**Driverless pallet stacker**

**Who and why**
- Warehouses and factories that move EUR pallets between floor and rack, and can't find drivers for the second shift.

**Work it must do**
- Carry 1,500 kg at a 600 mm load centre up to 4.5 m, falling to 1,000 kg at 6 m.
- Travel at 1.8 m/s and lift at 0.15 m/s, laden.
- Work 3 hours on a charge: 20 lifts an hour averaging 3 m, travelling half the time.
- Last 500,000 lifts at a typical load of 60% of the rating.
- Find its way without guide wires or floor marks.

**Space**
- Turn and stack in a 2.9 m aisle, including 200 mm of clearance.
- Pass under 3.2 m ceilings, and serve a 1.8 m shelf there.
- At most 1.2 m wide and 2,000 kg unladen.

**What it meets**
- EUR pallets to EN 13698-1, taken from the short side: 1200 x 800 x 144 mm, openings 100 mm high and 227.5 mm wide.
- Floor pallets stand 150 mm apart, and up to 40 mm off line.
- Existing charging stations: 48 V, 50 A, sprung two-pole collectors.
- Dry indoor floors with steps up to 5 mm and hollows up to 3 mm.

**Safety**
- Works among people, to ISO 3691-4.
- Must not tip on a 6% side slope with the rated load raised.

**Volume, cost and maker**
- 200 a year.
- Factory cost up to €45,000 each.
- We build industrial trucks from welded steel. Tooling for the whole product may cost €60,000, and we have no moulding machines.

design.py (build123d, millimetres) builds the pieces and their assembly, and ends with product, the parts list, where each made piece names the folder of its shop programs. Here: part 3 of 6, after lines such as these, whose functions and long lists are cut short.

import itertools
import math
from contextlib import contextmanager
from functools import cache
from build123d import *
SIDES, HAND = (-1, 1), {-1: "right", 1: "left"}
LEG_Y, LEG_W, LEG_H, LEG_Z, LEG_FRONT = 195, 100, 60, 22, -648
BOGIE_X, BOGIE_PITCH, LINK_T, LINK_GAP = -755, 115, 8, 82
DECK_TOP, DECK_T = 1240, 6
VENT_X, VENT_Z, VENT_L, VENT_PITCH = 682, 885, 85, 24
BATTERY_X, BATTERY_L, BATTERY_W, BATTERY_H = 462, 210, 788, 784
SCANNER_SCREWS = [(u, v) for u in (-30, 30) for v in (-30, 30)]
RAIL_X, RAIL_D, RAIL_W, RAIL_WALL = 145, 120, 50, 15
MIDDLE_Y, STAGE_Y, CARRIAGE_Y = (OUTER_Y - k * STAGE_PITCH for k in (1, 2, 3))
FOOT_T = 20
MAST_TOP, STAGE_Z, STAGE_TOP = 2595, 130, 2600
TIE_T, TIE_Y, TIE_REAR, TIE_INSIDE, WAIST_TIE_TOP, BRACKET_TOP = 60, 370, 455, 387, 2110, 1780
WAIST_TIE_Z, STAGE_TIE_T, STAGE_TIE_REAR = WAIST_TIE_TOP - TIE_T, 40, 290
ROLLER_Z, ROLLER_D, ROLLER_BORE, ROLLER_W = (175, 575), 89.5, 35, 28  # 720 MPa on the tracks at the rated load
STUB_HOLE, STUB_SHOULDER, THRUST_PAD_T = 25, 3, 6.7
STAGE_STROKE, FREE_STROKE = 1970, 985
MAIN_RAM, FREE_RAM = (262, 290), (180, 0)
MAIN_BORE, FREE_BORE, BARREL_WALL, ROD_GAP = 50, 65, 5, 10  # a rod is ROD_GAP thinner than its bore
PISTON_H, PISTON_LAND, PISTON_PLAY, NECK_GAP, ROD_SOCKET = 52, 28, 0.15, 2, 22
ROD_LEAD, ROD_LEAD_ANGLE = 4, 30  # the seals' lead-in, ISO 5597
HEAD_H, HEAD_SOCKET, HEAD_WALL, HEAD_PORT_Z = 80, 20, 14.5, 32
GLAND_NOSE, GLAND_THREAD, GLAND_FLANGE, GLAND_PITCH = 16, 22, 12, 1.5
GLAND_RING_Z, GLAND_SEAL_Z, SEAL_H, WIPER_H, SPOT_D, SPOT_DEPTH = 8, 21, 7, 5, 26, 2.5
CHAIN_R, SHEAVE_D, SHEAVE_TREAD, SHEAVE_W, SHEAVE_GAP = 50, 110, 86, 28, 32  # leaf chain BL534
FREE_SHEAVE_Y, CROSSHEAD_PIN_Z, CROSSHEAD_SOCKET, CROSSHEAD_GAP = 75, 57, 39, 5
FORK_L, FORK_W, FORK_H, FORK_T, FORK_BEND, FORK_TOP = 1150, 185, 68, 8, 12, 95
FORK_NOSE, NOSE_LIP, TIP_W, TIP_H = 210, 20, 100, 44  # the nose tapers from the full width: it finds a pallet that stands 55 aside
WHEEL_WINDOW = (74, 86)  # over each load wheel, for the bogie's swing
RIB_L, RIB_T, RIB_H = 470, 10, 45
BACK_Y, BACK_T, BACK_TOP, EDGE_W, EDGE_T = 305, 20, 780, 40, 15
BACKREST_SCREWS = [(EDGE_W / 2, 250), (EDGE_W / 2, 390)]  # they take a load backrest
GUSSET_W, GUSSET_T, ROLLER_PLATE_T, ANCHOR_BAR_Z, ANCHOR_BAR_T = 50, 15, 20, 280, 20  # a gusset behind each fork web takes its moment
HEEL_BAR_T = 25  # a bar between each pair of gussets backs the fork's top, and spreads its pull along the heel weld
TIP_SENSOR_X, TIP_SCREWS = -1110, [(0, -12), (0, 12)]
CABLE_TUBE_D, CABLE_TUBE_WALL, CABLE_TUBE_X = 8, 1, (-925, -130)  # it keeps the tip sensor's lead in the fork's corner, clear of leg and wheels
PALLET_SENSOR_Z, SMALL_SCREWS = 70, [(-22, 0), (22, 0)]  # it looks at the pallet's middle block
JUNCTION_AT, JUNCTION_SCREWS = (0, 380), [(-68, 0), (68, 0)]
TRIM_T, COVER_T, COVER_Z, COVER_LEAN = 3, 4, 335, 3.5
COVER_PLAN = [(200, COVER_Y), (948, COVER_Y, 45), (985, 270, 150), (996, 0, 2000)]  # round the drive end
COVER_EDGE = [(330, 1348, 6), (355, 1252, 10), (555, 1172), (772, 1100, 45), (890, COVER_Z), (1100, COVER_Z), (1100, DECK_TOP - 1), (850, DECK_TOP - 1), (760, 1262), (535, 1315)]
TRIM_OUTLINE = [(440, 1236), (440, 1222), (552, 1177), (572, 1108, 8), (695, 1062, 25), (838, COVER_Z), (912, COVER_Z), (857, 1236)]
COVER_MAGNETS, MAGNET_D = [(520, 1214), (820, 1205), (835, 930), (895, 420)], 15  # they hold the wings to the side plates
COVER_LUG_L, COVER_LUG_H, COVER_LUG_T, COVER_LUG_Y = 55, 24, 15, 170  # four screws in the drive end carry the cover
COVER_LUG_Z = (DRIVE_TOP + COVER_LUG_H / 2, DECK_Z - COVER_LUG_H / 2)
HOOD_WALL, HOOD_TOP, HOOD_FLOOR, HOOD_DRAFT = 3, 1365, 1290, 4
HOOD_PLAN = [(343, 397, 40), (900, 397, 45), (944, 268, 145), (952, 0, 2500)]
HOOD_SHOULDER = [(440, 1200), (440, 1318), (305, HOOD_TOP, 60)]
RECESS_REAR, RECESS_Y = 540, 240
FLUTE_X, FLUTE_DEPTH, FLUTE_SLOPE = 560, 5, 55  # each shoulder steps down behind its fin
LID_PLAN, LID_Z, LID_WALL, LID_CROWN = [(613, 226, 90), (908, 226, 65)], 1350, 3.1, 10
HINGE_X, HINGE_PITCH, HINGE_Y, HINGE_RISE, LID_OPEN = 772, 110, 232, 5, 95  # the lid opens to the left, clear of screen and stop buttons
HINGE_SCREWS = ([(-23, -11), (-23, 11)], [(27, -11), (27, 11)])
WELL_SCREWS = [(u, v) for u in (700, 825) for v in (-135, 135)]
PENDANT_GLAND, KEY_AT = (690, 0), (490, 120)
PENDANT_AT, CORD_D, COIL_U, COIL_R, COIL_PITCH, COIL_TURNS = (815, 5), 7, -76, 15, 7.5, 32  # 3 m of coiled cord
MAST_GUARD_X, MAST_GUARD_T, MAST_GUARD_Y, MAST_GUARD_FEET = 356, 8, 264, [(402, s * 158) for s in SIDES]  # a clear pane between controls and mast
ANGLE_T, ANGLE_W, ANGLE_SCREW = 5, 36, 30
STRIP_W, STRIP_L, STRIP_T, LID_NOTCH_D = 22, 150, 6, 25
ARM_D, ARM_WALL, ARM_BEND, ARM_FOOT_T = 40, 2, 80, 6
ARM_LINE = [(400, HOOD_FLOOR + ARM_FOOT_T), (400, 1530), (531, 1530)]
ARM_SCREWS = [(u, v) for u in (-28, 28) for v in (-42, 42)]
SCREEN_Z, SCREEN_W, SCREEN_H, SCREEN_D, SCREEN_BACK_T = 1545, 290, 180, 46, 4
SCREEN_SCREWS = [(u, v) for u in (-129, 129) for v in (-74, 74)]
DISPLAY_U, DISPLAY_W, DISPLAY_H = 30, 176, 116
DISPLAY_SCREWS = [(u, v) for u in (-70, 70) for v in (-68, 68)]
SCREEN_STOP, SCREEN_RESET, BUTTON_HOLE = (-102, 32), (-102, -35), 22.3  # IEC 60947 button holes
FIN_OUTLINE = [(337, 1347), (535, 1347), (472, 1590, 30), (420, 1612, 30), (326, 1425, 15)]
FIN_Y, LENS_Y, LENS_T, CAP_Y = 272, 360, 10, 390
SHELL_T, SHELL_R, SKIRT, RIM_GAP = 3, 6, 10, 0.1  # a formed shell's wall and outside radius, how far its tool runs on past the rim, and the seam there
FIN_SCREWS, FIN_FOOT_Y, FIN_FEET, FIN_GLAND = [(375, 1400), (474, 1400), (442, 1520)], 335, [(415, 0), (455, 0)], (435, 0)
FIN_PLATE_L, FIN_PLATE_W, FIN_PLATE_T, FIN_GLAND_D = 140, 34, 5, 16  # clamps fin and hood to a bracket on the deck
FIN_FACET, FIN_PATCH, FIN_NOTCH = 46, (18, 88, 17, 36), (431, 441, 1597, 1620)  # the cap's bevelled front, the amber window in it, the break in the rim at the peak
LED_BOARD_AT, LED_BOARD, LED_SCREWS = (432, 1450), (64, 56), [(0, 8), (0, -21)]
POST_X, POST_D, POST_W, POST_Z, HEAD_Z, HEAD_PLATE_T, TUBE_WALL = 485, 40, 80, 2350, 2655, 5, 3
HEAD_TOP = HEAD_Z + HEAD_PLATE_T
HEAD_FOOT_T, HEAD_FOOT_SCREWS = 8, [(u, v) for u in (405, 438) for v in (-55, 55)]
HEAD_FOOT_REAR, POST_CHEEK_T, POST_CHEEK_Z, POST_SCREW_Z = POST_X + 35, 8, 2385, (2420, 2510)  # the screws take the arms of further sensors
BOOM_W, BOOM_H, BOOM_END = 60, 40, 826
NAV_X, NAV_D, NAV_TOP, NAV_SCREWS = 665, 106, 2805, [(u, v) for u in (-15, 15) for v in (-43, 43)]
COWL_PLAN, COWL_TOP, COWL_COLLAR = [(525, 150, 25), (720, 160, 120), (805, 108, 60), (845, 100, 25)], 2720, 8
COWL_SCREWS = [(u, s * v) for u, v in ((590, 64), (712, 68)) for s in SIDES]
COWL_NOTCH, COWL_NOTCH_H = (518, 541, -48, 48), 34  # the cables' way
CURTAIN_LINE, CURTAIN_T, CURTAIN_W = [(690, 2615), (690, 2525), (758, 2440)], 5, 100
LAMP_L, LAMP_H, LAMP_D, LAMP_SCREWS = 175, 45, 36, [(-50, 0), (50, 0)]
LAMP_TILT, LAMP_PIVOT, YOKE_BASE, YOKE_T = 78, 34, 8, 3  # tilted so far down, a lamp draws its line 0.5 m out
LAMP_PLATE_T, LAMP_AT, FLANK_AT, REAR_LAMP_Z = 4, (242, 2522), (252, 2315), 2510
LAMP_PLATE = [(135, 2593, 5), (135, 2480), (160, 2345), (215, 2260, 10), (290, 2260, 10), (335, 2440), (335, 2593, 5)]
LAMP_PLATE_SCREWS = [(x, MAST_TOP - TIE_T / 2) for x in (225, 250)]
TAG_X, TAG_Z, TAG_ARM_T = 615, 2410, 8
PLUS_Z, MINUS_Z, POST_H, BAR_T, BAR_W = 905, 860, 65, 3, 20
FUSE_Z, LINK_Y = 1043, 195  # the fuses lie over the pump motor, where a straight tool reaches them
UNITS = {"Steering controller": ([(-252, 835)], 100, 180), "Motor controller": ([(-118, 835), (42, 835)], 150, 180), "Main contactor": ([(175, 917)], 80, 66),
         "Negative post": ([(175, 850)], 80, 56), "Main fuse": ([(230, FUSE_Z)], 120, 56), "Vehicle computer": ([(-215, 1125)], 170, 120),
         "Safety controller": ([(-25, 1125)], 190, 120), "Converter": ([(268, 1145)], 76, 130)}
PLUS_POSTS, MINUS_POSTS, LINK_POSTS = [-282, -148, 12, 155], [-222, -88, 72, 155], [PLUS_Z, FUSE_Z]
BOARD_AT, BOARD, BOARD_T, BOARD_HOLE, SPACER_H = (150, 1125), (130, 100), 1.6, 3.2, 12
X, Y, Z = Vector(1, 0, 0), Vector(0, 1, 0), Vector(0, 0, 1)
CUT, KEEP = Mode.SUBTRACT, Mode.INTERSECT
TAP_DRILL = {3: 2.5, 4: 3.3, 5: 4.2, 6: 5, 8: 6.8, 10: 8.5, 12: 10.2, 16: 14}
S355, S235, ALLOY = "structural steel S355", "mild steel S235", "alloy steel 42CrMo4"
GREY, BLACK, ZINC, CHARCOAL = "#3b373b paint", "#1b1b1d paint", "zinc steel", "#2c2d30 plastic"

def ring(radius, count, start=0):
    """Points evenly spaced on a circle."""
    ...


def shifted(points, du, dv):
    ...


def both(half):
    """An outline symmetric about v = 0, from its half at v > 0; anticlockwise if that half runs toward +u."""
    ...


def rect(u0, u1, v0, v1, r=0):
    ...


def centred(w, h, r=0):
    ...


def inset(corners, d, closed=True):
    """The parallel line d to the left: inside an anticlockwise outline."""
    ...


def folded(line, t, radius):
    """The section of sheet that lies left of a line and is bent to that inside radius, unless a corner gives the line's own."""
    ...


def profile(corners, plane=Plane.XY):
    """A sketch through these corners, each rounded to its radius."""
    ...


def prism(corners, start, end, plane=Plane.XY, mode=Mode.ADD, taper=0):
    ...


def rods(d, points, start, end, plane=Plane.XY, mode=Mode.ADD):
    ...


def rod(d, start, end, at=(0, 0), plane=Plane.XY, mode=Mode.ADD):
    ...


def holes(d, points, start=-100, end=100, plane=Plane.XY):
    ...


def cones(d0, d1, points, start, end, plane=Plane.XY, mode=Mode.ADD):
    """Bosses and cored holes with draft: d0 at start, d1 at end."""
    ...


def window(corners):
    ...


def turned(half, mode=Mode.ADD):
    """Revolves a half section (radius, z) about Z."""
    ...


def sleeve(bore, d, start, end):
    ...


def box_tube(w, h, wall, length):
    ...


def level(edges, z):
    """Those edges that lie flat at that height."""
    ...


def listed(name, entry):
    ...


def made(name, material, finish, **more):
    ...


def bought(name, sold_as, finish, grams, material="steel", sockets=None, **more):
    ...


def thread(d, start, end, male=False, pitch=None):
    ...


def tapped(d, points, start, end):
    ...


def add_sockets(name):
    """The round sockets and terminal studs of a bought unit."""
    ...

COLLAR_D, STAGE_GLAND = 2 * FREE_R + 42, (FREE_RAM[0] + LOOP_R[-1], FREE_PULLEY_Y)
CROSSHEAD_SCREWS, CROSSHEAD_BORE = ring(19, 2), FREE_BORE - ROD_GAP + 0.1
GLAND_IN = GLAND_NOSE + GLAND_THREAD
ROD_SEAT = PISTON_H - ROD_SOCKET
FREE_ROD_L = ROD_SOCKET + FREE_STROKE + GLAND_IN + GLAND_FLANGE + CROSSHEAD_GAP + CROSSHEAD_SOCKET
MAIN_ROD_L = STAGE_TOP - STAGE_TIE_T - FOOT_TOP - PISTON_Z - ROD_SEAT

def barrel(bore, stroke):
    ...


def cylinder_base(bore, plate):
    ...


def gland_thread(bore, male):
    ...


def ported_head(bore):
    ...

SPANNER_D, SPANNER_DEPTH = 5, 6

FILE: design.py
def gland(bore):
    r, rod_r, out, top = bore / 2 - 0.04, (bore - ROD_GAP) / 2, bore / 2 + HEAD_WALL, GLAND_IN + GLAND_FLANGE
    turned([(rod_r + 0.05, 0), (r - 1, 0), (r, 1), (r, GLAND_NOSE), (bore / 2 + 2, GLAND_NOSE), (bore / 2 + 3, GLAND_NOSE + 1), (bore / 2 + 3, GLAND_IN), (out, GLAND_IN),
            (out, top - 1), (out - 1, top), (rod_r + 4, top), (rod_r + 4, top - WIPER_H), (rod_r + 0.05, top - WIPER_H)])
    turned(rect(bore / 2 + 1.8, out, GLAND_IN - 4, GLAND_IN), CUT)  # thread relief
    turned(rect(bore / 2 - 1.6, bore, GLAND_RING_Z - 1.4, GLAND_RING_Z + 1.4), CUT)  # O-ring groove
    turned(rect(0, rod_r + 4, GLAND_SEAL_Z, GLAND_SEAL_Z + SEAL_H), CUT)  # rod seal groove, ISO 5597
    holes(SPANNER_D, ring(out - 6, 2), top - SPANNER_DEPTH, top)


PISTON_SEAT, CROSS_DRILLING = 20, 6


def piston(bore):
    r, neck, socket = bore / 2 - PISTON_PLAY, bore / 2 - NECK_GAP, (bore - ROD_GAP) / 2 + 0.03
    turned([(10, 0), (r - 1, 0), (r, 1), (r, PISTON_LAND - 1), (neck, PISTON_LAND + 1), (neck, PISTON_H), (socket, PISTON_H), (socket, ROD_SEAT), (6.5, ROD_SEAT), (6.5, PISTON_SEAT), (10, PISTON_SEAT)])
    prism(centred(bore - 6, bore), 0, PISTON_H, mode=KEEP)  # it only guides: oil passes two flats
    holes(CROSS_DRILLING, [(0, 5)], plane=Plane.YZ)  # and gets there while it rests on the base


def plunger(bore, length, screw_d, screws):
    r = (bore - ROD_GAP) / 2
    tip = r - ROD_LEAD * math.tan(math.radians(ROD_LEAD_ANGLE))
    turned([(0, 0), (tip, 0), (r, ROD_LEAD), (r, length - ROD_LEAD), (tip, length), (0, length)])
    for d, points, end, way in ((12, [(0, 0)], 0, 1), (screw_d, screws, length, -1)):
        holes(d, points, end, end + way * (2 * d + 6))
        holes(TAP_DRILL[d], points, end, end + way * (2 * d + 12))


@made("Main barrel", S355, BLACK)
def make_main_barrel():
    with BuildPart() as p:
        barrel(MAIN_BORE, STAGE_STROKE)
    return p.part


@made("Free barrel", S355, BLACK)
def make_free_barrel():
    with BuildPart() as p:
        barrel(FREE_BORE, FREE_STROKE)
    return p.part


@made("Main cylinder base", S355, BLACK)
def make_main_cylinder_base():
    with BuildPart() as p:
        cylinder_base(MAIN_BORE, FOOT_T)
    return p.part


@made("Free cylinder base", S355, BLACK)
def make_free_cylinder_base():
    with BuildPart() as p:
        cylinder_base(FREE_BORE, TIE_T)
    return p.part


@made("Main cylinder head", S355, BLACK, threads=[gland_thread(MAIN_BORE, False)])
def make_main_cylinder_head():
    with BuildPart() as p:
        ported_head(MAIN_BORE)
    return p.part

@made("Free cylinder head", S355, BLACK, threads=[gland_thread(FREE_BORE, False)])
def make_free_cylinder_head():
    with BuildPart() as p:
        ported_head(FREE_BORE)
    return p.part


@made("Main gland", "cast iron", "blackened steel", threads=[gland_thread(MAIN_BORE, True)])
def make_main_gland():
    with BuildPart() as p:
        gland(MAIN_BORE)
    return p.part


@made("Free gland", "cast iron", "blackened steel", threads=[gland_thread(FREE_BORE, True)])
def make_free_gland():
    with BuildPart() as p:
        gland(FREE_BORE)
    return p.part


@made("Main piston", "cast iron", "steel")
def make_main_piston():
    with BuildPart() as p:
        piston(MAIN_BORE)
    return p.part


@made("Free piston", "cast iron", "steel")
def make_free_piston():
    with BuildPart() as p:
        piston(FREE_BORE)
    return p.part


@made("Main rod", "hardened shaft steel", "chrome")
def make_main_rod():
    with BuildPart() as p:
        plunger(MAIN_BORE, MAIN_ROD_L, 12, [(0, 0)])
    return p.part


@made("Free rod", "hardened shaft steel", "chrome")
def make_free_rod():
    with BuildPart() as p:
        plunger(FREE_BORE, FREE_ROD_L, 8, CROSSHEAD_SCREWS)
    return p.part


def lip_seal(r):
    # the lips press 0.2 into rod and groove
    turned([(r - 0.2, 0.5), (r + 1, 0.5), (r + 2, 3.5), (r + 3, 0.5), (r + 4.2, 0.5), (r + 4, SEAL_H), (r, SEAL_H)])


def wiper(bore):
    r = (bore - ROD_GAP) / 2
    turned([(r + 1, 0), (r + 4.04, 0), (r + 4.04, WIPER_H), (r + 2, WIPER_H), (r + 0.6, WIPER_H + 2.5), (r, WIPER_H + 2.5), (r, WIPER_H)])


@bought("Rod seal", "polyurethane rod lip seal 40 x 48 x 6.3", "#2a62b8 plastic", 4, "TPU")
def make_rod_seal():
    with BuildPart() as p:
        lip_seal((MAIN_BORE - ROD_GAP) / 2)
    return p.part


@bought("Free rod seal", "polyurethane rod lip seal 55 x 63 x 6.3", "#2a62b8 plastic", 6, "TPU")
def make_free_rod_seal():
    with BuildPart() as p:
        lip_seal((FREE_BORE - ROD_GAP) / 2)
    return p.part


@bought("Main wiper", "press-in rod wiper 40 x 48 x 5", "black rubber", 6, "rubber NBR")
def make_main_wiper():
    with BuildPart() as p:
        wiper(MAIN_BORE)
    return p.part


@bought("Free wiper", "press-in rod wiper 55 x 63 x 5", "black rubber", 9, "rubber NBR")
def make_free_wiper():
    with BuildPart() as p:
        wiper(FREE_BORE)
    return p.part


@listed("Gland ring", {"bought": "ORING 46.4x2"})
def make_gland_ring():
    with BuildPart() as p:
        Torus(MAIN_BORE / 2 - 0.8, 1)
    return p.part


@listed("Free gland ring", {"bought": "ORING 61.4x2"})
def make_free_gland_ring():
    with BuildPart() as p:
        Torus(FREE_BORE / 2 - 0.8, 1)
    return p.part


# ======== Carriage and forks: one weldment, drawn at its lowest

FORK_Z = FORK_TOP - FORK_H
FORK_INSIDE = FORK_W / 2 - FORK_T
GUSSET_INSIDE = FORK_W / 2 - GUSSET_T - 2
FORK_CABLE_Y, GUSSET_EYE = LEG_Y - 62, (42, 64)  # at the heel, the tip sensor's cable runs between rib and leg, and under the heel bar
# The cable tube lies in the bend of the fork's inner web, over the rib.
CABLE_TUBE_AT = Vector(0, LEG_Y - FORK_INSIDE + FORK_BEND, FORK_TOP - FORK_T - FORK_BEND) - Y.rotate(Axis.X, -12) * (FORK_BEND - CABLE_TUBE_D / 2)


@made("Fork", S355, BLACK)
def make_fork():
    # Its heel is bevelled at fitting and MAG welded through, under a fillet of 7 whose toe is ground smooth round both bends
    w = FORK_W / 2
    with BuildPart() as p:
        prism(folded([(w, -FORK_H), (w, 0), (-w, 0), (-w, -FORK_H)], FORK_T, FORK_BEND), FORK_NOSE - FORK_L, 0, Plane.YZ)
        for s in SIDES:
            window(shifted(centred(*WHEEL_WINDOW, 12), BOGIE_X + s * BOGIE_PITCH / 2, 0))
    return p.part


@made("Fork nose", S355, BLACK)
def make_fork_nose():
    """Its slanted webs leave a V to the fork's, which the butt weld fills; the seam is ground flush."""
    root, tip, half = FORK_NOSE - FORK_L, NOSE_LIP - FORK_L, TIP_W / 2 - FORK_T
    with BuildPart() as inside:
        prism(both([(tip, half), (root, FORK_INSIDE)]), -FORK_H, -FORK_T)
        fillet([e for e in level(inside.edges(), -FORK_T) if abs(e.center().Y) > 1], FORK_BEND)
        prism([(tip, 0), (tip, -TIP_H), (root, -FORK_H), (root, 0)], -FORK_W, FORK_W, Plane.XZ, KEEP)
    with BuildPart() as p:
        thicken([f for f in inside.faces() if f.normal_at().Z > 0.1 or abs(f.normal_at().Y) > 0.1], FORK_T)
        prism(both([(-FORK_L, half - FORK_BEND - 8, 10), (tip, half - FORK_BEND - 2)]), -FORK_T, 0)
        with Locations(*shifted(TIP_SCREWS, TIP_SENSOR_X, 0)):
            CounterSinkHole(2.25, 4.6, counter_sink_angle=90)
    return p.part


@made("Fork rib", S355, BLACK)
def make_fork_rib():
    with BuildPart() as p:
        prism(centred(RIB_T, RIB_H), 0, RIB_L)
    return p.part


@made("Cable tube", S235, BLACK)
def make_cable_tube():
    with BuildPart() as p:
        sleeve(CABLE_TUBE_D - 2 * CABLE_TUBE_WALL, CABLE_TUBE_D, 0, CABLE_TUBE_X[1] - CABLE_TUBE_X[0])
    return p.part


@made("Carriage plate", S355, BLACK)
def make_carriage_plate():
    with BuildPart() as p:
        prism(rect(-BACK_Y, BACK_Y, FORK_Z, BACK_TOP - EDGE_T), 0, BACK_T)
        for s in SIDES:
            window(rect(s * LEG_Y - 72, s * LEG_Y + 72, 0, FORK_TOP - FORK_T, 10))  # straddles the leg
        window(rect(-130, 130, 450, 690, 40))
        holes(22, [(0, PALLET_SENSOR_Z)])
        holes(5, shifted(SMALL_SCREWS, 0, PALLET_SENSOR_Z) + shifted(JUNCTION_SCREWS, *JUNCTION_AT))
    return p.part


@made("Carriage top bar", S355, BLACK)
def make_carriage_top_bar():
    with BuildPart() as p:
        prism(centred(EDGE_W, EDGE_T), 0, 2 * (BACK_Y + EDGE_T))
    return p.part


@made("Carriage side bar", S355, BLACK)
def make_carriage_side_bar():
    with BuildPart() as p:
        prism(centred(EDGE_W, EDGE_T), 0, BACK_TOP - EDGE_T - FORK_Z)
        holes(10, shifted(BACKREST_SCREWS, -EDGE_W / 2, -FORK_Z), plane=Plane.XZ)
    return p.part


@made("Heel gusset", S355, BLACK)
def make_heel_gusset():
    with BuildPart() as p:
        prism([(BACK_T, FORK_Z), (BACK_T + GUSSET_W, FORK_Z, 15), (BACK_T + GUSSET_W, ANCHOR_BAR_Z), (BACK_T, ANCHOR_BAR_Z)], 0, GUSSET_T)
        holes(16, [GUSSET_EYE])
    return p.part


@made("Heel bar", S355, BLACK)
def make_heel_bar():
    with BuildPart() as p:
        prism(centred(GUSSET_W, HEEL_BAR_T), -GUSSET_INSIDE, GUSSET_INSIDE)
    return p.part


@made("Roller plate", S355, BLACK)
def make_roller_plate():
    low, high = ROLLER_Z
    with BuildPart() as p:
        prism([(BACK_T, STAGE_Z), (RAIL_X + 45, STAGE_Z, 30), (RAIL_X + 45, high + 45, 30), (BACK_T, high + 130)], 0, ROLLER_PLATE_T)
        holes(STUB_HOLE, [(RAIL_X, low), (RAIL_X, high)])
    return p.part


@made("Anchor plate", S355, BLACK)
def make_anchor_plate():
    reach = CARRIAGE_Y - ROLLER_PLATE_T
    with BuildPart() as p:
        prism(rect(BACK_T, 155, -reach, reach), 0, ANCHOR_BAR_T)
        holes(COLLAR_D + 12, [FREE_RAM])
        holes(17.5, both([(FREE_RAM[0] - CHAIN_R, FREE_SHEAVE_Y)]))
        window(shifted(centred(64, 90, 10), BACK_T, 0))  # cable way
    return p.part


# ---- The load

PALLET_L, PALLET_W, PALLET_H, PALLET_OPENING, COLLAR_H = 1200, 800, 144, 100, 195


@bought("Pallet", "EUR pallet with four collars and a lid", "pine", 62000, "pine", prop=True)
def make_pallet():
    # one solid with its collars
    rows = [(0, 145)] + [(s * (PALLET_W - 100) / 2, 100) for s in SIDES]
    blocks = [k * (PALLET_L - 145) / 2 for k in (-1, 0, 1)]
    top = PALLET_H + 4 * COLLAR_H
    with BuildPart() as p:
        prism(centred(PALLET_L, PALLET_W), PALLET_H - 22, top + 9)
        for z in range(PALLET_H, top + 1, COLLAR_H):  # joints between the collars
            prism(centred(PALLET_L, PALLET_W), z - 2, z + 2, mode=CUT)
            prism(centred(PALLET_L - 10, PALLET_W - 10), z - 2, z + 2)
        for x in blocks:
            prism(shifted(centred(145, PALLET_W), x, 0), PALLET_OPENING, PALLET_H - 22)
        for y, w in rows:
            prism(shifted(centred(PALLET_L, w), 0, y), 0, 22)
            for x in blocks:
                prism(shifted(centred(145, w), x, y), 22, PALLET_OPENING)
    return p.part


# ======== Covers

LEANING = Plane((COVER_PLAN[1][0], 0, COVER_Z), x_dir=X.rotate(Axis.Y, -COVER_LEAN), z_dir=Z.rotate(Axis.Y, -COVER_LEAN))


def cover_seat(side, z):
    """The cover's inside where it lies on a lug."""
    corner, middle = (LEANING.from_local_coords((x - COVER_PLAN[1][0], side * y)) for x, y, _ in COVER_PLAN[2:])
    out = ((corner - middle).cross(LEANING.z_dir) * side).normalized()
    at = middle + (corner - middle) * (COVER_LUG_Y / COVER_PLAN[2][1]) - out * COVER_T
    return Plane(at + LEANING.z_dir * ((z - at.Z) / LEANING.z_dir.Z), x_dir=LEANING.z_dir, z_dir=out)


COVER_SEATS = [cover_seat(s, z) for s in SIDES for z in COVER_LUG_Z]


@made("Body cover", "ABS", "#f1f1f3 plastic")
def make_body_cover():
    plan = shifted(both(COVER_PLAN), -COVER_PLAN[1][0], 0)
    with BuildPart() as p:
        prism(folded(plan, COVER_T, 0), -100, 1200, LEANING)
        prism(COVER_EDGE, -500, 500, Plane.XZ, KEEP)
        for seat in COVER_SEATS:
            holes(8, [(0, 0)], -1, COVER_T + 1, seat)  # room for the plastic to grow; 2 N m on these screws
        for a, b in (plan[2:4], plan[3:5]):  # air outlets in the drive end
            start, end = (LEANING.from_local_coords(c[:2]) for c in (a, b))
            with BuildSketch(Plane((start + end) / 2, x_dir=end - start, z_dir=(end - start).cross(LEANING.z_dir))):
                with Locations((35 if a[1] == 0 else -35, 150)), GridLocations(0, VENT_PITCH, 1, 6):
                    SlotOverall(110, 9)
            extrude(amount=10, both=True, mode=CUT)
    return p.part


@made("Side trim", "ABS", "#f07f16 plastic")
def make_side_trim():
    """Bonded to the cover's inside; it closes the gap to the side plate."""
    with BuildPart() as p:
        prism(TRIM_OUTLINE, 0, TRIM_T)
        holes(MAGNET_D + 0.4, COVER_MAGNETS)
    return p.part


@listed("Cover magnet", {"bought": "MAGNET 15x3"})
def make_cover_magnet():
    with BuildPart() as p:
        rod(MAGNET_D, 0, TRIM_T)
    return p.part


def shoulders(wall):
    """The hood's section across the vehicle."""
    return inset(HOOD_SHOULDER + [(-c[0], *c[1:]) for c in HOOD_SHOULDER[::-1]], wall)


def fin_seat(side):
    """The slope of the hood's shoulder under a fin."""
    (y0, z0), (y1, z1, _) = HOOD_SHOULDER[1:]
    fall = (z1 - z0) / (y0 - y1)
    return Plane((0, side * FIN_FOOT_Y, z1 - fall * (FIN_FOOT_Y - y1)), x_dir=X, z_dir=(0, side * fall, 1))


FIN_HOLES = [(6.6, FIN_FEET), (FIN_GLAND_D, [FIN_GLAND])]


def fin_holes(side):
    for d, points in FIN_HOLES:
        holes(d, points, -5, 5, fin_seat(side))


def sharp(part, edges):
    """Those of the edges at which two faces meet at an angle."""
    found = []
    for edge in edges:
        faces = [f for f in part.faces() if any(edge.is_same(e) for e in f.edges())]
        if len(faces) == 2 and faces[0].normal_at(edge @ 0.5).dot(faces[1].normal_at(edge @ 0.5)) < 0.99:
            found.append(edge)
    return found


def formed_over(tool):
    add(tool)
    offset(amount=SHELL_T)
    add(tool, mode=CUT)


def screw_post(d, length, pilot_d):
    """ABS rod, solvent-welded into a formed shell, for a tapping screw."""
    with BuildPart() as p:
        rod(d, 0, length)
        holes(pilot_d, [(0, 0)], 0, 20)
    return p.part


@cache
def hood_form(wall, below=0):
    """The hood's outside, or with its wall the tool that it is formed over."""
    slope = math.tan(math.radians(HOOD_DRAFT))
    with BuildPart() as p:
        prism(inset(both(HOOD_PLAN), wall - below * slope), DECK_TOP + 0.5 - below, HOOD_TOP + 5, taper=HOOD_DRAFT)
        prism(shoulders(wall), 300, 1000, Plane.YZ, KEEP)
        fillet(sharp(p.part, p.edges().filter_by_position(Axis.Z, 1320, 1400)), 18 - wall)
        pockets = [(rect(200, RECESS_REAR, -RECESS_Y, RECESS_Y, 50), HOOD_FLOOR), (inset(both(LID_PLAN), -5), LID_Z), (inset(both(LID_PLAN), 35), HOOD_FLOOR)]
        for outline, floor in pockets:  # arm recess, lid rebate, pendant well
            prism(inset(outline, -wall * (1 - slope)), floor - wall, HOOD_TOP + 5, taper=-HOOD_DRAFT, mode=CUT)
        for floor, radius in ((HOOD_FLOOR, 10), (LID_Z, 3)):
            corners = [e for face in p.faces().filter_by(Plane.XY) for e in level(face.outer_wire().edges(), floor - wall) if (e @ 0.5).X > 360]
            fillet(corners, radius + wall)
        fillet(sharp(p.part, p.edges().filter_by_position(Axis.Z, 1270, 1400)), 8 - wall)
        for s in SIDES:
            flute = inset(rect(FLUTE_X, 1100, *sorted((s * -8, s * 150)), 30), -wall * math.tan(math.radians(45 - FLUTE_SLOPE / 2)))
            prism(flute, -FLUTE_DEPTH - wall, 2, fin_seat(s), CUT, -FLUTE_SLOPE)
    return p.part


HOOD_SCREWS = WELL_SCREWS + shifted(ARM_SCREWS, ARM_LINE[0][0], 0) + MAST_GUARD_FEET
HINGE_HOLES = [[(HINGE_X + s * HINGE_PITCH / 2 + v, HINGE_Y - u) for s in SIDES for u, v in leaf] for leaf in HINGE_SCREWS]


@made("Hood", "ABS", CHARCOAL)
def make_hood():
    outside, inside = hood_form(0), hood_form(HOOD_WALL, 10)
    with BuildPart() as p:
        add(outside)
        add(inside, mode=CUT)
        for d, points in ((8, HOOD_SCREWS), (4.5, HINGE_HOLES[0]), (18, [PENDANT_GLAND]), (BUTTON_HOLE, [KEY_AT]), (25, [(ARM_LINE[0][0], 0)])):
            holes(d, points, DECK_TOP, HOOD_TOP + 1)
        for s in SIDES:
            fin_holes(s)
    return p.part


@cache
def lid_form(wall, below=0):
    with BuildPart() as p:
        prism(inset(both(LID_PLAN), wall - below * math.tan(math.radians(HOOD_DRAFT))), LID_Z - below, HOOD_TOP - wall, taper=HOOD_DRAFT)
        fillet(level(p.edges(), HOOD_TOP - wall), 7 - wall)
        (front, side, front_r), (rear, _, rear_r) = LID_PLAN
        crown = inset([(front + 24, -side, front_r), (rear, -side, rear_r), (rear, side - 24, rear_r), (front + 24, side - 24, front_r)], 14 + wall * math.tan(math.radians(10)))
        prism(crown, HOOD_TOP - wall, HOOD_TOP - wall + LID_CROWN, taper=70)
        fillet(level(p.edges(), HOOD_TOP - wall + LID_CROWN), 60 - wall)
    return p.part


LID_NOTCH = (LID_PLAN[1][0] - 4, 0)


@made("Lid", "ABS", CHARCOAL)
def make_lid():
    outside, inside = lid_form(0), lid_form(LID_WALL, 10)
    with BuildPart() as p:
        add(outside)
        add(inside, mode=CUT)
        holes(4.5, HINGE_HOLES[1], LID_Z, HOOD_TOP + 1)
        holes(LID_NOTCH_D, [LID_NOTCH], LID_Z - 1, HOOD_TOP + LID_CROWN)  # a finger lifts it here
    return p.part


HINGE = "torque hinge 40 x 66, 1.5 N m, with a stop at 95 degrees"
LEAF_T = 3


@bought("Hinge leaf", HINGE, "black paint", 22, "zinc")
def make_hinge_leaf():
    with BuildPart() as p:
        prism(rect(-31, 0, -20, 20), -HINGE_RISE, LEAF_T - HINGE_RISE)
        rod(2 * HINGE_RISE - 0.4, -20, 20, plane=Plane.XZ)
        prism(rect(-5.5, 6, -10.05, 10.05), -10, 10, mode=CUT)
        rod(4, -20, 20, plane=Plane.XZ)
        opened = Plane.XZ.rotated((0, -LID_OPEN, 0))
        for s in SIDES:
            prism(rect(0, 10, LEAF_T - HINGE_RISE, 2), s * 10.05, s * 20, opened)  # the stop
        holes(4.5, HINGE_SCREWS[0])
    return p.part


@bought("Hinge flap", HINGE, "black paint", 20, "zinc")
def make_hinge_flap():
    with BuildPart() as p:
        prism(both([(0, 10), (6, 10), (6, 20), (35, 20, 3)]), -HINGE_RISE, LEAF_T - HINGE_RISE)
        rod(2 * HINGE_RISE - 0.4, -10, 10, plane=Plane.XZ)
        holes(4.04, [(0, 0)], plane=Plane.XZ)
        holes(4.5, HINGE_SCREWS[1])
    return p.part


@made("Hinge strip", S235, ZINC)
def make_hinge_strip():
    """Takes the hinges' screws and spreads their moment over the plastic."""
    with BuildPart() as p:
        prism(centred(STRIP_L, STRIP_W, 8), 0, STRIP_T)
        holes(4, [(x - HINGE_X, 0) for x, _ in HINGE_HOLES[0]])
    return p.part


MAST_GUARD_HOLE = 8.5  # room for the mast's tolerance and the plastic's growth
MAST_GUARD_SCREWS = [(y, z) for _, y in MAST_GUARD_FEET for z in (HOOD_FLOOR + ANGLE_SCREW, WAIST_TIE_Z - ANGLE_SCREW)]


@made("Mast guard", "PC", "clear")
def make_mast_guard():
    low, high = HOOD_FLOOR + 2 * ANGLE_T + 3, WAIST_TIE_Z - 2 * ANGLE_T - 3
    half = [(RECESS_Y - 8, low, 10), (RECESS_Y - 8, HOOD_TOP + 8, 10), (MAST_GUARD_Y, HOOD_TOP + 8, 10), (MAST_GUARD_Y, high, 20)]
    with BuildPart() as p:
        prism(half + [(-c[0], *c[1:]) for c in half[::-1]], 0, MAST_GUARD_T)
        holes(MAST_GUARD_HOLE, MAST_GUARD_SCREWS)
    return p.part


@made("Guard angle", S235, BLACK)
def make_guard_angle():
    foot = MAST_GUARD_FEET[0][0]
    with BuildPart() as p:
        prism(folded([(MAST_GUARD_X - ANGLE_T, ANGLE_SCREW + 14), (MAST_GUARD_X - ANGLE_T, 0), (foot + 13, 0)], ANGLE_T, 6), -ANGLE_W / 2, ANGLE_W / 2, Plane.XZ)
        holes(6.6, [(foot, 0)])
        holes(6, [(0, ANGLE_SCREW)], 0, MAST_GUARD_X, Plane.YZ)
    return p.part


# ---- Signal fins: a board lies in a window of the amber light guide, and its LEDs shine sideways into the window's edges

def fin_section(side, y, shrink, drop, wall, foot=1320):
    """The fin's outline at that distance from the middle, smaller by shrink and wall."""
    toe, heel, back, peak, knee = inset([c[:2] for c in FIN_OUTLINE], shrink + wall)

    def on_edge(a, b, z):
        return a[0] + (b[0] - a[0]) * (z - a[1]) / (b[1] - a[1]), z

    rounded = [on_edge(heel, back, back[1] - drop), on_edge(knee, peak, peak[1] - drop / 2), knee]
    return profile([on_edge(toe, knee, foot), on_edge(heel, back, foot), *((*c, 18 - wall) for c in rounded)], Plane.XZ.offset(-side * y))


def trim_to_hood(side, rise):
    """Cuts a fin's sole to the hood's shoulder."""
    line = inset(HOOD_SHOULDER + [(250, HOOD_TOP + 3), (250, 1200)], -rise)
    prism([(side * c[0], *c[1:]) for c in line], 300, 600, Plane.YZ, CUT)


@cache
def fin_form(side, wall, skirt):
    """The fin's outside, or with its wall the tool that it is formed over."""
    ends = {y: (LENS_Y - y) / (LENS_Y - FIN_Y) for y in (FIN_Y + wall, LENS_Y + skirt)}
    with BuildPart() as p:
        loft([fin_section(side, y, 7 + 11 * deep, 25 * deep + wall / 10, wall) for y, deep in ends.items()])
        trim_to_hood(side, wall)
        fillet(sharp(p.part, [e for e in p.edges() if abs(e.center().Y) < LENS_Y - 1]), SHELL_R - wall)
    return p.part


def fin_housing(side):
    outside, inside = fin_form(side, 0, -RIM_GAP), fin_form(side, SHELL_T, SKIRT)
    with BuildPart() as p:
        add(outside)
        add(inside, mode=CUT)
        holes(5.5, FIN_SCREWS, -side * FIN_Y, -side * (FIN_Y + SHELL_T), Plane.XZ)
        fin_holes(side)
    return p.part


CAP_START, CAP_FOOT, SLOPE_FOOT = LENS_Y + LENS_T, FIN_OUTLINE[0][1] - SHELL_T, Vector(FIN_OUTLINE[4][0], 0, FIN_OUTLINE[4][1])
FIN_SLOPE = Plane(SLOPE_FOOT, x_dir=Vector(FIN_OUTLINE[3][0], 0, FIN_OUTLINE[3][1]) - SLOPE_FOOT, z_dir=Y)  # x runs up the fin's front slope, y into the fin


@cache
def cap_form(side, wall, skirt):
    ends = {y: (y - CAP_START) / (CAP_Y - CAP_START) for y in (CAP_START - skirt, CAP_Y - wall)}
    low, high = (FIN_SLOPE.from_local_coords((0, inward, side * y)) for y, inward in ((CAP_START + 5, 8), (CAP_Y, FIN_FACET)))
    facet = Plane(low, x_dir=FIN_SLOPE.x_dir, z_dir=FIN_SLOPE.x_dir.cross(high - low) * side)
    with BuildPart() as p:
        loft([fin_section(side, y, 8 + 12 * deep, 14 * deep + wall / 2, 1.17 * wall, CAP_FOOT + wall + deep) for y, deep in ends.items()])
        prism(centred(600, 300), -wall, 40, facet, CUT)
        fillet(sharp(p.part, [e for e in p.edges() if abs(e.center().Y) > CAP_START - skirt + 1]), SHELL_R - wall)
    return p.part


def fin_cap(side):
    outside, inside = cap_form(side, 0, -RIM_GAP), cap_form(side, SHELL_T, SKIRT)
    with BuildPart() as p:
        add(outside)
        add(inside, mode=CUT)
        prism(rect(*FIN_PATCH, 4), 0, side * CAP_Y, FIN_SLOPE, CUT)
    return p.part


@made("Left fin", "ABS", CHARCOAL)
def make_left_fin():
    return fin_housing(1)


@made("Right fin", "ABS", CHARCOAL)
def make_right_fin():
    return fin_housing(-1)


@made("Left fin cap", "ABS", CHARCOAL)
def make_left_fin_cap():
    return fin_cap(1)


@made("Right fin cap", "ABS", CHARCOAL)
def make_right_fin_cap():
    return fin_cap(-1)


@made("Fin post", "ABS", CHARCOAL)
def make_fin_post():
    return screw_post(12, CAP_Y - FIN_Y - 2 * SHELL_T, 3.8)


@made("Board post", "ABS", CHARCOAL)
def make_board_post():
    return screw_post(8, CAP_Y - SHELL_T - CAP_START, 2.3)


@made("Fin plate", S355, ZINC)
def make_fin_plate():
    with BuildPart() as p:
        prism(shifted(centred(FIN_PLATE_L, FIN_PLATE_W, 6), *FIN_GLAND), 0, FIN_PLATE_T)
        holes(5.5, FIN_FEET)
        holes(FIN_GLAND_D, [FIN_GLAND])
    return p.part


FIN_WEB_Y = FIN_FOOT_Y + 31


@made("Fin bracket", S235, GREY)
def make_fin_bracket():
    under = fin_seat(1).offset(-HOOD_WALL)
    knee, tip = (under.from_local_coords((0, v)) for v in ((FIN_WEB_Y - under.origin.Y) / under.y_dir.Y, -19))
    with BuildPart() as p:
        prism(folded([(FIN_WEB_Y, DECK_TOP), (knee.Y, knee.Z), (tip.Y, tip.Z)], FIN_PLATE_T, 5), FIN_GLAND[0] - FIN_PLATE_L / 2, FIN_GLAND[0] + FIN_PLATE_L / 2, Plane.YZ)
        holes(5, FIN_FEET, -FIN_PLATE_T - 1, 1, under)
        holes(FIN_GLAND_D, [FIN_GLAND], -FIN_PLATE_T - 1, 1, under)
    return p.part


@made("Light guide", "acrylic", "#ffa733 plastic")
def make_light_guide():
    """Of edge-lighting sheet, which scatters a little inside: its rim glows, and so does its face in the cap's window."""
    with BuildPart() as p:
        prism(FIN_OUTLINE, 0, LENS_T)
        holes(12.5, FIN_SCREWS)
        window(shifted(centred(LED_BOARD[0] + 2, LED_BOARD[1] + 2, 2), *LED_BOARD_AT))
        window(rect(*FIN_NOTCH))
    return p.part


@made("LED board", "FR4", "green plastic")
def make_led_board():
    with BuildPart() as p:
        prism(centred(*LED_BOARD), 0, BOARD_T)
        holes(BOARD_HOLE, LED_SCREWS)
    return p.part


# ---- Screen

SCREEN_X = ARM_LINE[-1][0] + SCREEN_BACK_T
ARM_V = ARM_LINE[-1][1] - SCREEN_Z
DISPLAY_SEAT, DISPLAY_WINDOW = 32, shifted(centred(DISPLAY_W + 1, DISPLAY_H + 1, 4), DISPLAY_U, 0)


@made("Arm foot", S235, BLACK)
def make_arm_foot():
    with BuildPart() as p:
        prism(centred(80, 108, 12), 0, ARM_FOOT_T)
        holes(ARM_D - 2 * ARM_WALL, [(0, 0)])
        holes(6.6, ARM_SCREWS)
    return p.part


@made("Screen arm", S235, BLACK)
def make_screen_arm():
    with BuildPart() as p:
        with BuildLine(Plane.XZ):
            FilletPolyline(*shifted(ARM_LINE, -ARM_LINE[0][0], -ARM_LINE[0][1]), radius=ARM_BEND)
        with BuildSketch():
            Circle(ARM_D / 2)
            Circle(ARM_D / 2 - ARM_WALL, mode=CUT)
        sweep()
    return p.part


@made("Screen back", S235, BLACK)
def make_screen_back():
    with BuildPart() as p:
        prism(centred(SCREEN_W, SCREEN_H, 16), 0, SCREEN_BACK_T)
        holes(ARM_D - 2 * ARM_WALL, [(0, ARM_V)])
        holes(5.5, SCREEN_SCREWS)
    return p.part


@cache
def screen_form():
    with BuildPart() as p:
        prism(inset(centred(SCREEN_W, SCREEN_H, 16), SHELL_T - SKIRT * math.tan(math.radians(3))), -SKIRT, SCREEN_D - SHELL_T, taper=3)
        fillet(level(p.edges(), SCREEN_D - SHELL_T), SHELL_R - SHELL_T)
    return p.part


@made("Screen housing", "ABS", "#3a3d48 plastic")
def make_screen_housing():
    tool = screen_form()
    with BuildPart() as p:
        formed_over(tool)
        split(bisect_by=Plane.XY.offset(RIM_GAP))
        window(DISPLAY_WINDOW)
        holes(BUTTON_HOLE, [SCREEN_STOP, SCREEN_RESET])
    return p.part


@made("Screen post", "ABS", CHARCOAL)
def make_screen_post():
    return screw_post(12, SCREEN_D - SHELL_T, 3.8)


@made("Display post", "ABS", CHARCOAL)
def make_display_post():
    return screw_post(12, SCREEN_D - SHELL_T - DISPLAY_SEAT, 3.3)


@bought("Touch screen", "7 inch haptic touch screen 24 V 8 W, CAN", "#10151f plastic", 650, "glass", sockets={"link": ("M12 5", (7 - DISPLAY_U, ARM_V, -16), -Z)})
def make_touch_screen():
    with BuildPart() as p:
        prism(centred(DISPLAY_W, DISPLAY_H, 4), -6, SCREEN_D - DISPLAY_SEAT - 0.5)
        prism(centred(DISPLAY_W - 20, DISPLAY_H + 32, 4), -3, 0)
        holes(4.5, DISPLAY_SCREWS)
        add_sockets("Touch screen")
    return p.part


BUTTON_THREAD = [thread(22, (0, 0, 0), (0, 0, -12), True, 1)]


@bought("Stop button", "emergency stop button 22 mm, two opening contacts, 24 V 3 A", "#d5221c plastic", 45, "PA6", threads=BUTTON_THREAD, sockets={"contacts": ("ferrule", (0, 0, -16), -Z)})
def make_stop_button():
    with BuildPart() as p:
        turned([(0, -16), (10, -16), (10, -12), (11, -12), (11, 0), (15, 0), (15, 6), (10, 7), (10, 13), (18, 14), (18, 24, 6), (0, 25)])
    return p.part


COLLAR_T = 2


@bought("Stop collar", "yellow collar for an emergency stop button", "#f2c51c plastic", 4, "PA6")
def make_stop_collar():
    with BuildPart() as p:
        sleeve(BUTTON_HOLE, 54, 0, COLLAR_T)
    return p.part


@bought("Reset button", "push button 22 mm, 24 V 3 A", "#d8c030 plastic", 25, "PA6", threads=BUTTON_THREAD, sockets={"contacts": ("ferrule", (0, 0, -16), -Z)})
def make_reset_button():
    with BuildPart() as p:
        turned([(0, -16), (10, -16), (10, -12), (11, -12), (11, 0), (15, 0), (14, 6), (11, 6), (11, 9, 2), (0, 9)])
    return p.part


@bought("Key switch", "key switch 22 mm, one closing contact, 60 V 6 A", "nickel", 45, "zinc", threads=BUTTON_THREAD, sockets={"contacts": ("ferrule", (0, 0, -16), -Z)})
def make_key_switch():
    with BuildPart() as p:
        turned([(0, -16), (10, -16), (10, -12), (11, -12), (11, 0), (15, 0), (14, 6), (9, 6), (9, 10, 1), (0, 10)])
        prism(centred(8, 1.6), 4, 10, mode=CUT)
    return p.part


@bought("Button nut", "ring nut M22 x 1", "black plastic", 3, "PA6", threads=[thread(22, (0, 0, 0), (0, 0, 5), False, 1)])
def make_button_nut():
    with BuildPart() as p:
        sleeve(22, 29, 0, 5)
    return p.part


PENDANT = "manual control pendant with enabling switch, stop button and 3 m of coiled cord, 24 V, CAN"
CORD_START, CORD_END = (0, -105, 20), (PENDANT_GLAND[0] - PENDANT_AT[0], 85, 48)


@bought("Pendant", PENDANT, "#e8b820 plastic", 600, "ABS")
def make_pendant():
    with BuildPart() as p:
        prism(rect(-45, 45, 10, 115, 12), 0, 42)
        prism(rect(-18, 18, -85, 20, 8), 0, 38)
        rod(14, 80, 105, (0, 20), Plane.XZ)
        rods(12, [(u, v) for u in (-24, 0, 24) for v in (30, 55)], 42, 48)
        cones(20, 32, [(0, 90)], 42, 56)  # stop button
    return p.part


@bought("Pendant coil", PENDANT, "black rubber", 240, "polyurethane and copper", sockets={"cord": ("lead", CORD_END, -Y)})
def make_pendant_coil():
    start = Plane((COIL_U, -108, COIL_R + CORD_D / 2), x_dir=Z, z_dir=Y)
    with BuildPart() as p:
        with BuildLine():
            turns = [add(start * Edge.make_helix(COIL_PITCH, COIL_PITCH, COIL_R, (0, 0, k * COIL_PITCH), lefthand=True)).edge() for k in range(COIL_TURNS)]
            Spline(CORD_START, (-25, -135, 26), turns[0] @ 0, tangents=[-Y, turns[0] % 0])
            Spline(turns[-1] @ 1, CORD_END, tangents=[turns[-1] % 1, -Y])
        with BuildSketch(Plane(CORD_START, z_dir=-Y)):
            Circle(CORD_D / 2)
        sweep()
    return p.part


@bought("Cord grommet", "split strain-relief grommet for an 18 mm hole", "black rubber", 4, "rubber EPDM")
def make_cord_grommet():
    with BuildPart() as p:
        turned([(CORD_D / 2, -HOOD_WALL - 3), (9, -HOOD_WALL - 3), (10, -HOOD_WALL), (9, -HOOD_WALL), (9, 0), (12, 0), (11, 4), (CORD_D / 2, 6)])
    return p.part


# ======== Sensor head and lamps

@made("Head post", S235, BLACK)
def make_head_post():
    with BuildPart() as p:
        box_tube(POST_D, POST_W, TUBE_WALL, HEAD_Z - POST_Z)
        holes(11, [(0, z - POST_Z) for z in POST_SCREW_Z], plane=Plane.XZ)
    return p.part


@made("Head foot", S235, BLACK)
def make_head_foot():
    with BuildPart() as p:
        prism(rect(TIE_INSIDE + 3, HEAD_FOOT_REAR, -72, 72, 12), 0, HEAD_FOOT_T)
        window(shifted(centred(POST_D + 0.2, POST_W + 0.2, 2 * TUBE_WALL), POST_X, 0))
        holes(11, HEAD_FOOT_SCREWS)
    return p.part

@made("Post cheek", S235, BLACK)
def make_post_cheek():
    """Braces the post under its foot."""
    front = POST_X - POST_D / 2 + TUBE_WALL
    with BuildPart() as p:
        prism([(front, POST_CHEEK_Z, 6), (HEAD_FOOT_REAR - 8, POST_CHEEK_Z, 6), (HEAD_FOOT_REAR, MAST_TOP), (front, MAST_TOP)], 0, POST_CHEEK_T)
        holes(8, [(POST_X, z) for z in POST_SCREW_Z])
    return p.part


BOOM_X = POST_X + POST_D / 2


@made("Head boom", S235, BLACK)
def make_head_boom():
    with BuildPart() as p:
        box_tube(BOOM_W, BOOM_H, TUBE_WALL, BOOM_END - BOOM_X)
    return p.part


@made("Head plate", S235, BLACK)
def make_head_plate():
    with BuildPart() as p:
        prism(inset(both(COWL_PLAN), 8), 0, HEAD_PLATE_T)
        prism(rect(POST_X - POST_D / 2 - 5, NAV_X, -46, 46, 6), 0, HEAD_PLATE_T)
        holes(5.5, shifted(NAV_SCREWS, NAV_X, 0))
        holes(5.5, COWL_SCREWS)
    return p.part


@cache
def cowl_form():
    """Lofted from the rim to the crown: the flanks lean in more than the ends."""
    sections, crown = [], COWL_TOP - SHELL_T
    for rise, flank, end in ((-0.1, -0.007, -0.003), (0.35, 0.05, 0.015), (0.7, 0.16, 0.045), (0.92, 0.3, 0.095), (1, 0.46, 0.16)):
        corners = [(NAV_X + (x - NAV_X) * (1 - end), y * (1 - flank), r * (1 - flank)) for x, y, r in both(COWL_PLAN)]
        sections.append(profile(inset(corners, SHELL_T), Plane.XY.offset(HEAD_Z + rise * (crown - HEAD_Z))))
    with BuildPart() as p:
        loft(sections)
        cones(NAV_D + 22, NAV_D + 10, [(NAV_X, 0)], crown, crown + COWL_COLLAR)
    return p.part


@made("Head cowl", "ABS", CHARCOAL)
def make_head_cowl():
    tool = cowl_form()
    with BuildPart() as p:
        formed_over(tool)
        split(bisect_by=Plane.XY.offset(HEAD_Z))
        holes(NAV_D + 2, [(NAV_X, 0)], HEAD_TOP, NAV_TOP)
        prism(rect(*COWL_NOTCH), HEAD_Z, HEAD_Z + COWL_NOTCH_H, mode=CUT)
    return p.part


@made("Cowl post", "ABS", CHARCOAL)
def make_cowl_post():
    return screw_post(12, COWL_TOP - SHELL_T - HEAD_TOP, 3.8)


NAVIGATION = "360 degree navigation laser scanner 24 V 10 W, Ethernet"
NAV_H, NAV_BAND = NAV_TOP - HEAD_TOP, (85, 122)


@bought("Navigation scanner", NAVIGATION, "#1b1b1d plastic", 750, "aluminium", threads=tapped(5, NAV_SCREWS, 0, 10),
        sockets={"supply": ("M12 4", (-60, -14, 16), -X), "data": ("M12 4", (-60, 14, 16), -X)})
def make_navigation_scanner():
    with BuildPart() as p:
        turned([(0, 0), (NAV_D / 2, 0), (NAV_D / 2, 70, 5), (36, 74), (34, NAV_BAND[0]), (29, NAV_BAND[0]), (29, NAV_BAND[1]), (0, NAV_BAND[1])])
        prism(centred(68, 68, 22), NAV_BAND[1], NAV_H)
        fillet(level(p.edges(), NAV_H), 5)
        add_sockets("Navigation scanner")
        holes(5, NAV_SCREWS, 0, 10)
    return p.part


@bought("Navigation window", NAVIGATION, "#d81e3c plastic", 50, "PC")
def make_navigation_window():
    with BuildPart() as p:
        sleeve(58, 64, *NAV_BAND)
    return p.part


SCANNER = "safety laser scanner 275 degrees, 24 V 4 W, two OSSD outputs, 32 monitoring cases chosen over CANopen Safety"


@bought("Safety scanner", SCANNER, "#f2b21c paint", 550, "aluminium", threads=tapped(5, SCANNER_SCREWS, 0, 10), sockets={hand: ("M12 8", (-25, s * 60, 20), s * Y) for s, hand in HAND.items()})
def make_safety_scanner():
    with BuildPart() as p:
        prism(both([(-50, 50, 8), (50, 50, 40)]), 0, 42)
        chamfer(level(p.edges(), 42), 3)
        add_sockets("Safety scanner")
        holes(5, SCANNER_SCREWS, 0, 10)
    return p.part


@bought("Scanner optics", SCANNER, "#141416 plastic", 120, "PC")
def make_scanner_optics():
    with BuildPart() as p:
        turned([(0, 42), (34, 42), (42, 72), (42, 80, 3), (0, 80)])
    return p.part


CURTAIN_SLOPE = Vector(CURTAIN_LINE[-1][0] - CURTAIN_LINE[-2][0], 0, CURTAIN_LINE[-1][1] - CURTAIN_LINE[-2][1]).normalized()
CURTAIN_SEAT = Plane(Vector(CURTAIN_LINE[-1][0], 0, CURTAIN_LINE[-1][1]) - CURTAIN_SLOPE * 45, x_dir=CURTAIN_SLOPE, z_dir=CURTAIN_SLOPE.cross(Y)).offset(CURTAIN_T)


@made("Curtain bracket", S235, BLACK)
def make_curtain_bracket():
    """Tilts a scanner so that its plane meets the floor ahead of the drive end."""
    with BuildPart() as p:
        prism(folded(CURTAIN_LINE, CURTAIN_T, 6), -CURTAIN_W / 2, CURTAIN_W / 2, Plane.XZ)
        holes(5.5, SCANNER_SCREWS, -CURTAIN_T, 0, CURTAIN_SEAT)
    return p.part


@made("Lamp hanger", S235, BLACK)
def make_lamp_hanger():
    with BuildPart() as p:
        prism([(-65, REAR_LAMP_Z - 20, 8), (65, REAR_LAMP_Z - 20, 8), (65, REAR_LAMP_Z + 30), (36, HEAD_Z - 50), (36, HEAD_Z), (-36, HEAD_Z), (-36, HEAD_Z - 50), (-65, REAR_LAMP_Z + 30)], 0, LAMP_PLATE_T)
        holes(5.5, shifted(LAMP_SCREWS, 0, REAR_LAMP_Z))
        holes(10, [(0, HEAD_Z - BOOM_H / 2)])  # vents the boom
    return p.part


@made("Receiver arm", S235, BLACK)
def make_receiver_arm():
    with BuildPart() as p:
        prism(both([(BOOM_X - TAG_X, 12), (34, 12, 8)]), 0, TAG_ARM_T)
        holes(5.5, SMALL_SCREWS)
    return p.part


RECEIVER = "proximity tag receiver 24 V 2 W, CAN"


@bought("Tag receiver", RECEIVER, "#1b1b1d plastic", 140, "ABS", threads=tapped(5, SMALL_SCREWS, 0, 10), sockets={"link": ("lead", (-31, 0, 16), -X)})
def make_tag_receiver():
    with BuildPart() as p:
        rod(62, 0, 35)
        holes(5, SMALL_SCREWS, 0, 10)
    return p.part


@bought("Receiver dome", RECEIVER, "#c9c8ba plastic", 50, "PC")
def make_receiver_dome():
    with BuildPart() as p:
        turned([(0, 35), (38, 35, 3), (38, 80, 20), (0, 82)])
    return p.part


@made("Lamp plate", S355, BLACK)
def make_lamp_plate():
    with BuildPart() as p:
        prism(LAMP_PLATE, 0, LAMP_PLATE_T)
        window([(200, 2365, 8), (292, 2365, 8), (312, 2455, 8), (178, 2455, 8)])
        holes(11, LAMP_PLATE_SCREWS)
        holes(5.5, shifted(LAMP_SCREWS, *LAMP_AT) + shifted(SMALL_SCREWS, *FLANK_AT))
    return p.part


LINE_LAMP = "red line projector lamp 24 V 9 W in a tilting yoke"
LAMP_BODY = (LAMP_D - 12) / 2  # the pivot lies in the middle of its case


@bought("Lamp yoke", LINE_LAMP, "#1b1b1d paint", 110, "aluminium", threads=tapped(5, LAMP_SCREWS, 0, YOKE_BASE))
def make_lamp_yoke():
    """Two screws squeeze its ears to the lamp's ends."""
    with BuildPart() as p:
        prism([(-12, 0), (12, 0), (12, LAMP_PIVOT + 12, 11), (-12, LAMP_PIVOT + 12, 11)], -LAMP_L / 2 - YOKE_T, LAMP_L / 2 + YOKE_T, Plane.YZ)
        prism(centred(LAMP_L, LAMP_H), YOKE_BASE, 2 * LAMP_PIVOT, mode=CUT)
        holes(6.6, [(0, LAMP_PIVOT)], plane=Plane.YZ)
        holes(5, LAMP_SCREWS, 0, YOKE_BASE)
    return p.part


@bought("Line lamp", LINE_LAMP, "#1b1b1d paint", 380, "aluminium", threads=[thread(6, (s * LAMP_L / 2, 0, 0), (s * (LAMP_L / 2 - 10), 0, 0)) for s in SIDES],
        sockets={"supply": ("lead", (0, 0, -LAMP_BODY), -Z)})
def make_line_lamp():
    with BuildPart() as p:
        prism(centred(LAMP_L, LAMP_H, 8), -LAMP_BODY, LAMP_BODY)
        for s in SIDES:
            holes(6, [(0, 0)], s * (LAMP_L / 2 - 10), s * LAMP_L / 2, Plane.YZ)
    return p.part


@bought("Line lens", LINE_LAMP, "#ff2440 plastic", 60, "PC")
def make_line_lens():
    with BuildPart() as p:
        prism(centred(LAMP_L - 2, LAMP_H, 12), LAMP_BODY, LAMP_D)
        fillet(level(p.edges(), LAMP_D), 8)
    return p.part


@bought("Flank sensor", "time-of-flight flank sensor 24 V 3 W, CAN", "#8d8f94 paint", 190, "aluminium", threads=tapped(5, SMALL_SCREWS, 0, 10), sockets={"link": ("lead", (0, 25, 14), Y)})
def make_flank_sensor():
    with BuildPart() as p:
        prism([(-25, 0), (25, 0), (25, 40, 4), (-8, 40, 4), (-25, 22, 4)], -37, 37, Plane.YZ)
        holes(5, SMALL_SCREWS, 0, 10)
    return p.part


# ======== Electrical units

BATTERY_PLUGS = {"power": (45, 130), "charge": (-45, 130)}


@bought("Battery", "lithium-ion traction battery 48 V 200 Ah in a steel tray, with BMS protection, thermistors, charge fuse and contactor", "#4b454b paint", 230000,
        sockets={**{name: ("SB175", (*at, BATTERY_H + 22), Y, X) for name, at in BATTERY_PLUGS.items()}, "link": ("M12 5", (0, -170, BATTERY_H + 22), -Y)})
def make_battery():
    with BuildPart() as p:
        prism([(-BATTERY_L / 2, 0), (BATTERY_L / 2, 0), (BATTERY_L / 2, BATTERY_H, 22), (-BATTERY_L / 2, BATTERY_H, 22)], -BATTERY_W / 2, BATTERY_W / 2, Plane.XZ)
        for s in SIDES:
            prism(rect(-92, 92, 70, BATTERY_H - 100, 6), s * (BATTERY_W / 2 - 2), s * BATTERY_W, Plane.XZ, CUT)  # sunk end panels
        prism(rect(-70, 70, 520, 610, 12), -BATTERY_W / 2, 50 - BATTERY_W / 2, Plane.XZ, CUT)  # grip in the left end
        rod(16, -70, 70, (BATTERY_W / 2 - 12, 565), Plane.YZ)
        prism(rect(-80, 80, -160, 90, 8), BATTERY_H, BATTERY_H + 44)  # connection box
        for u, v in BATTERY_PLUGS.values():
            prism(rect(u - 27, u + 27, 85, v), BATTERY_H + 9, BATTERY_H + 35)
        rod(16, 155, 170, (0, BATTERY_H + 22), Plane.XZ)
    return p.part


UNIT_FOOT = 6


def unit_screws(name):
    _, w, h = UNITS[name]
    corners = [c[:2] for c in centred(w - 14, h - 14)]
    return corners if w > 90 else corners[::2]


def panel_unit(name, height, posts=()):
    """A case on a foot plate, with its sockets and the tapped posts for the bus bars."""
    _, w, h = UNITS[name]
    prism(centred(w, h, 5), 0, height)
    for corner in unit_screws(name):
        prism(shifted(centred(16, 16), *corner), UNIT_FOOT, height, mode=CUT)
    holes(5.5, unit_screws(name))
    add_sockets(name)
    if posts:
        rods(18, posts, height, POST_H)
        holes(6, posts, POST_H - 12, POST_H)


def bus_posts(name, *posts):
    """Posts (y, z) of the panel in the unit's own place."""
    return shifted(list(posts), *(-c for c in UNITS[name][0][0]))


def socket_rows(height, pitch, *rows):
    """M12 sockets (name, pins) in rows on a unit's face."""
    return {name: (f"M12 {pins}", ((k - (len(row) - 1) / 2) * pitch, (j - (len(rows) - 1) / 2) * 36, height + 10), Z) for j, row in enumerate(rows) for k, (name, pins) in enumerate(row)}


DRIVER_POSTS = bus_posts("Steering controller", (PLUS_POSTS[0], PLUS_Z), (MINUS_POSTS[0], MINUS_Z))
CONTACTOR_POSTS = bus_posts("Main contactor", (PLUS_POSTS[-1], PLUS_Z), (LINK_Y, PLUS_Z))
NEGATIVE_POSTS = bus_posts("Negative post", (MINUS_POSTS[-1], MINUS_Z))
FUSE_POSTS = bus_posts("Main fuse", (LINK_Y, FUSE_Z))
KEY_INPUT = ("ferrule", (0, UNITS["Motor controller"][2] / 2, 12), Y)


@bought("Motor controller", "AC motor controller 48 V 250 A peak with precharge from its key input, a proportional valve driver, safe torque off and CAN", "#26282c plastic", 1900, "aluminium", threads=tapped(6, DRIVER_POSTS, POST_H, POST_H - 12),
        sockets={**{phase: ("ring M8", (u, -68, POST_H), -Y, Z) for phase, u in zip("UVW", (-40, 0, 40))}, "link": ("M12 8", (-25, -15, 65), Z), "sensor": ("M12 4", (25, -15, 65), Z),
                 "valve": ("M12 4", (55, -15, 65), Z), "key": KEY_INPUT})
def make_motor_controller():
    with BuildPart() as p:
        panel_unit("Motor controller", 55, DRIVER_POSTS)
    return p.part


@bought("Steering controller", "steering servo controller 48 V 30 A peak with fuse, precharge from its key input, safe torque off and CAN", "#26282c plastic", 900, "aluminium", threads=tapped(6, DRIVER_POSTS, POST_H, POST_H - 12),
        sockets={"drive": ("M23 8", (0, -60, 65), Z), "link": ("M12 8", (22, -15, 65), Z), "sensor": ("M12 4", (-22, -15, 65), Z), "feedback": ("M12 8", (-34, -45, 65), Z), "key": KEY_INPUT})
def make_steering_controller():
    with BuildPart() as p:
        panel_unit("Steering controller", 55, DRIVER_POSTS)
    return p.part


@bought("Main contactor", "DC contactor 48 V 200 A, coil 24 V with suppressor, mirror contact", "black plastic", 520, "PBT", threads=tapped(6, CONTACTOR_POSTS, POST_H, POST_H - 12), sockets={"coil": ("lead", (0, 18, 55), Z)})
def make_main_contactor():
    with BuildPart() as p:
        panel_unit("Main contactor", 55, CONTACTOR_POSTS)
    return p.part
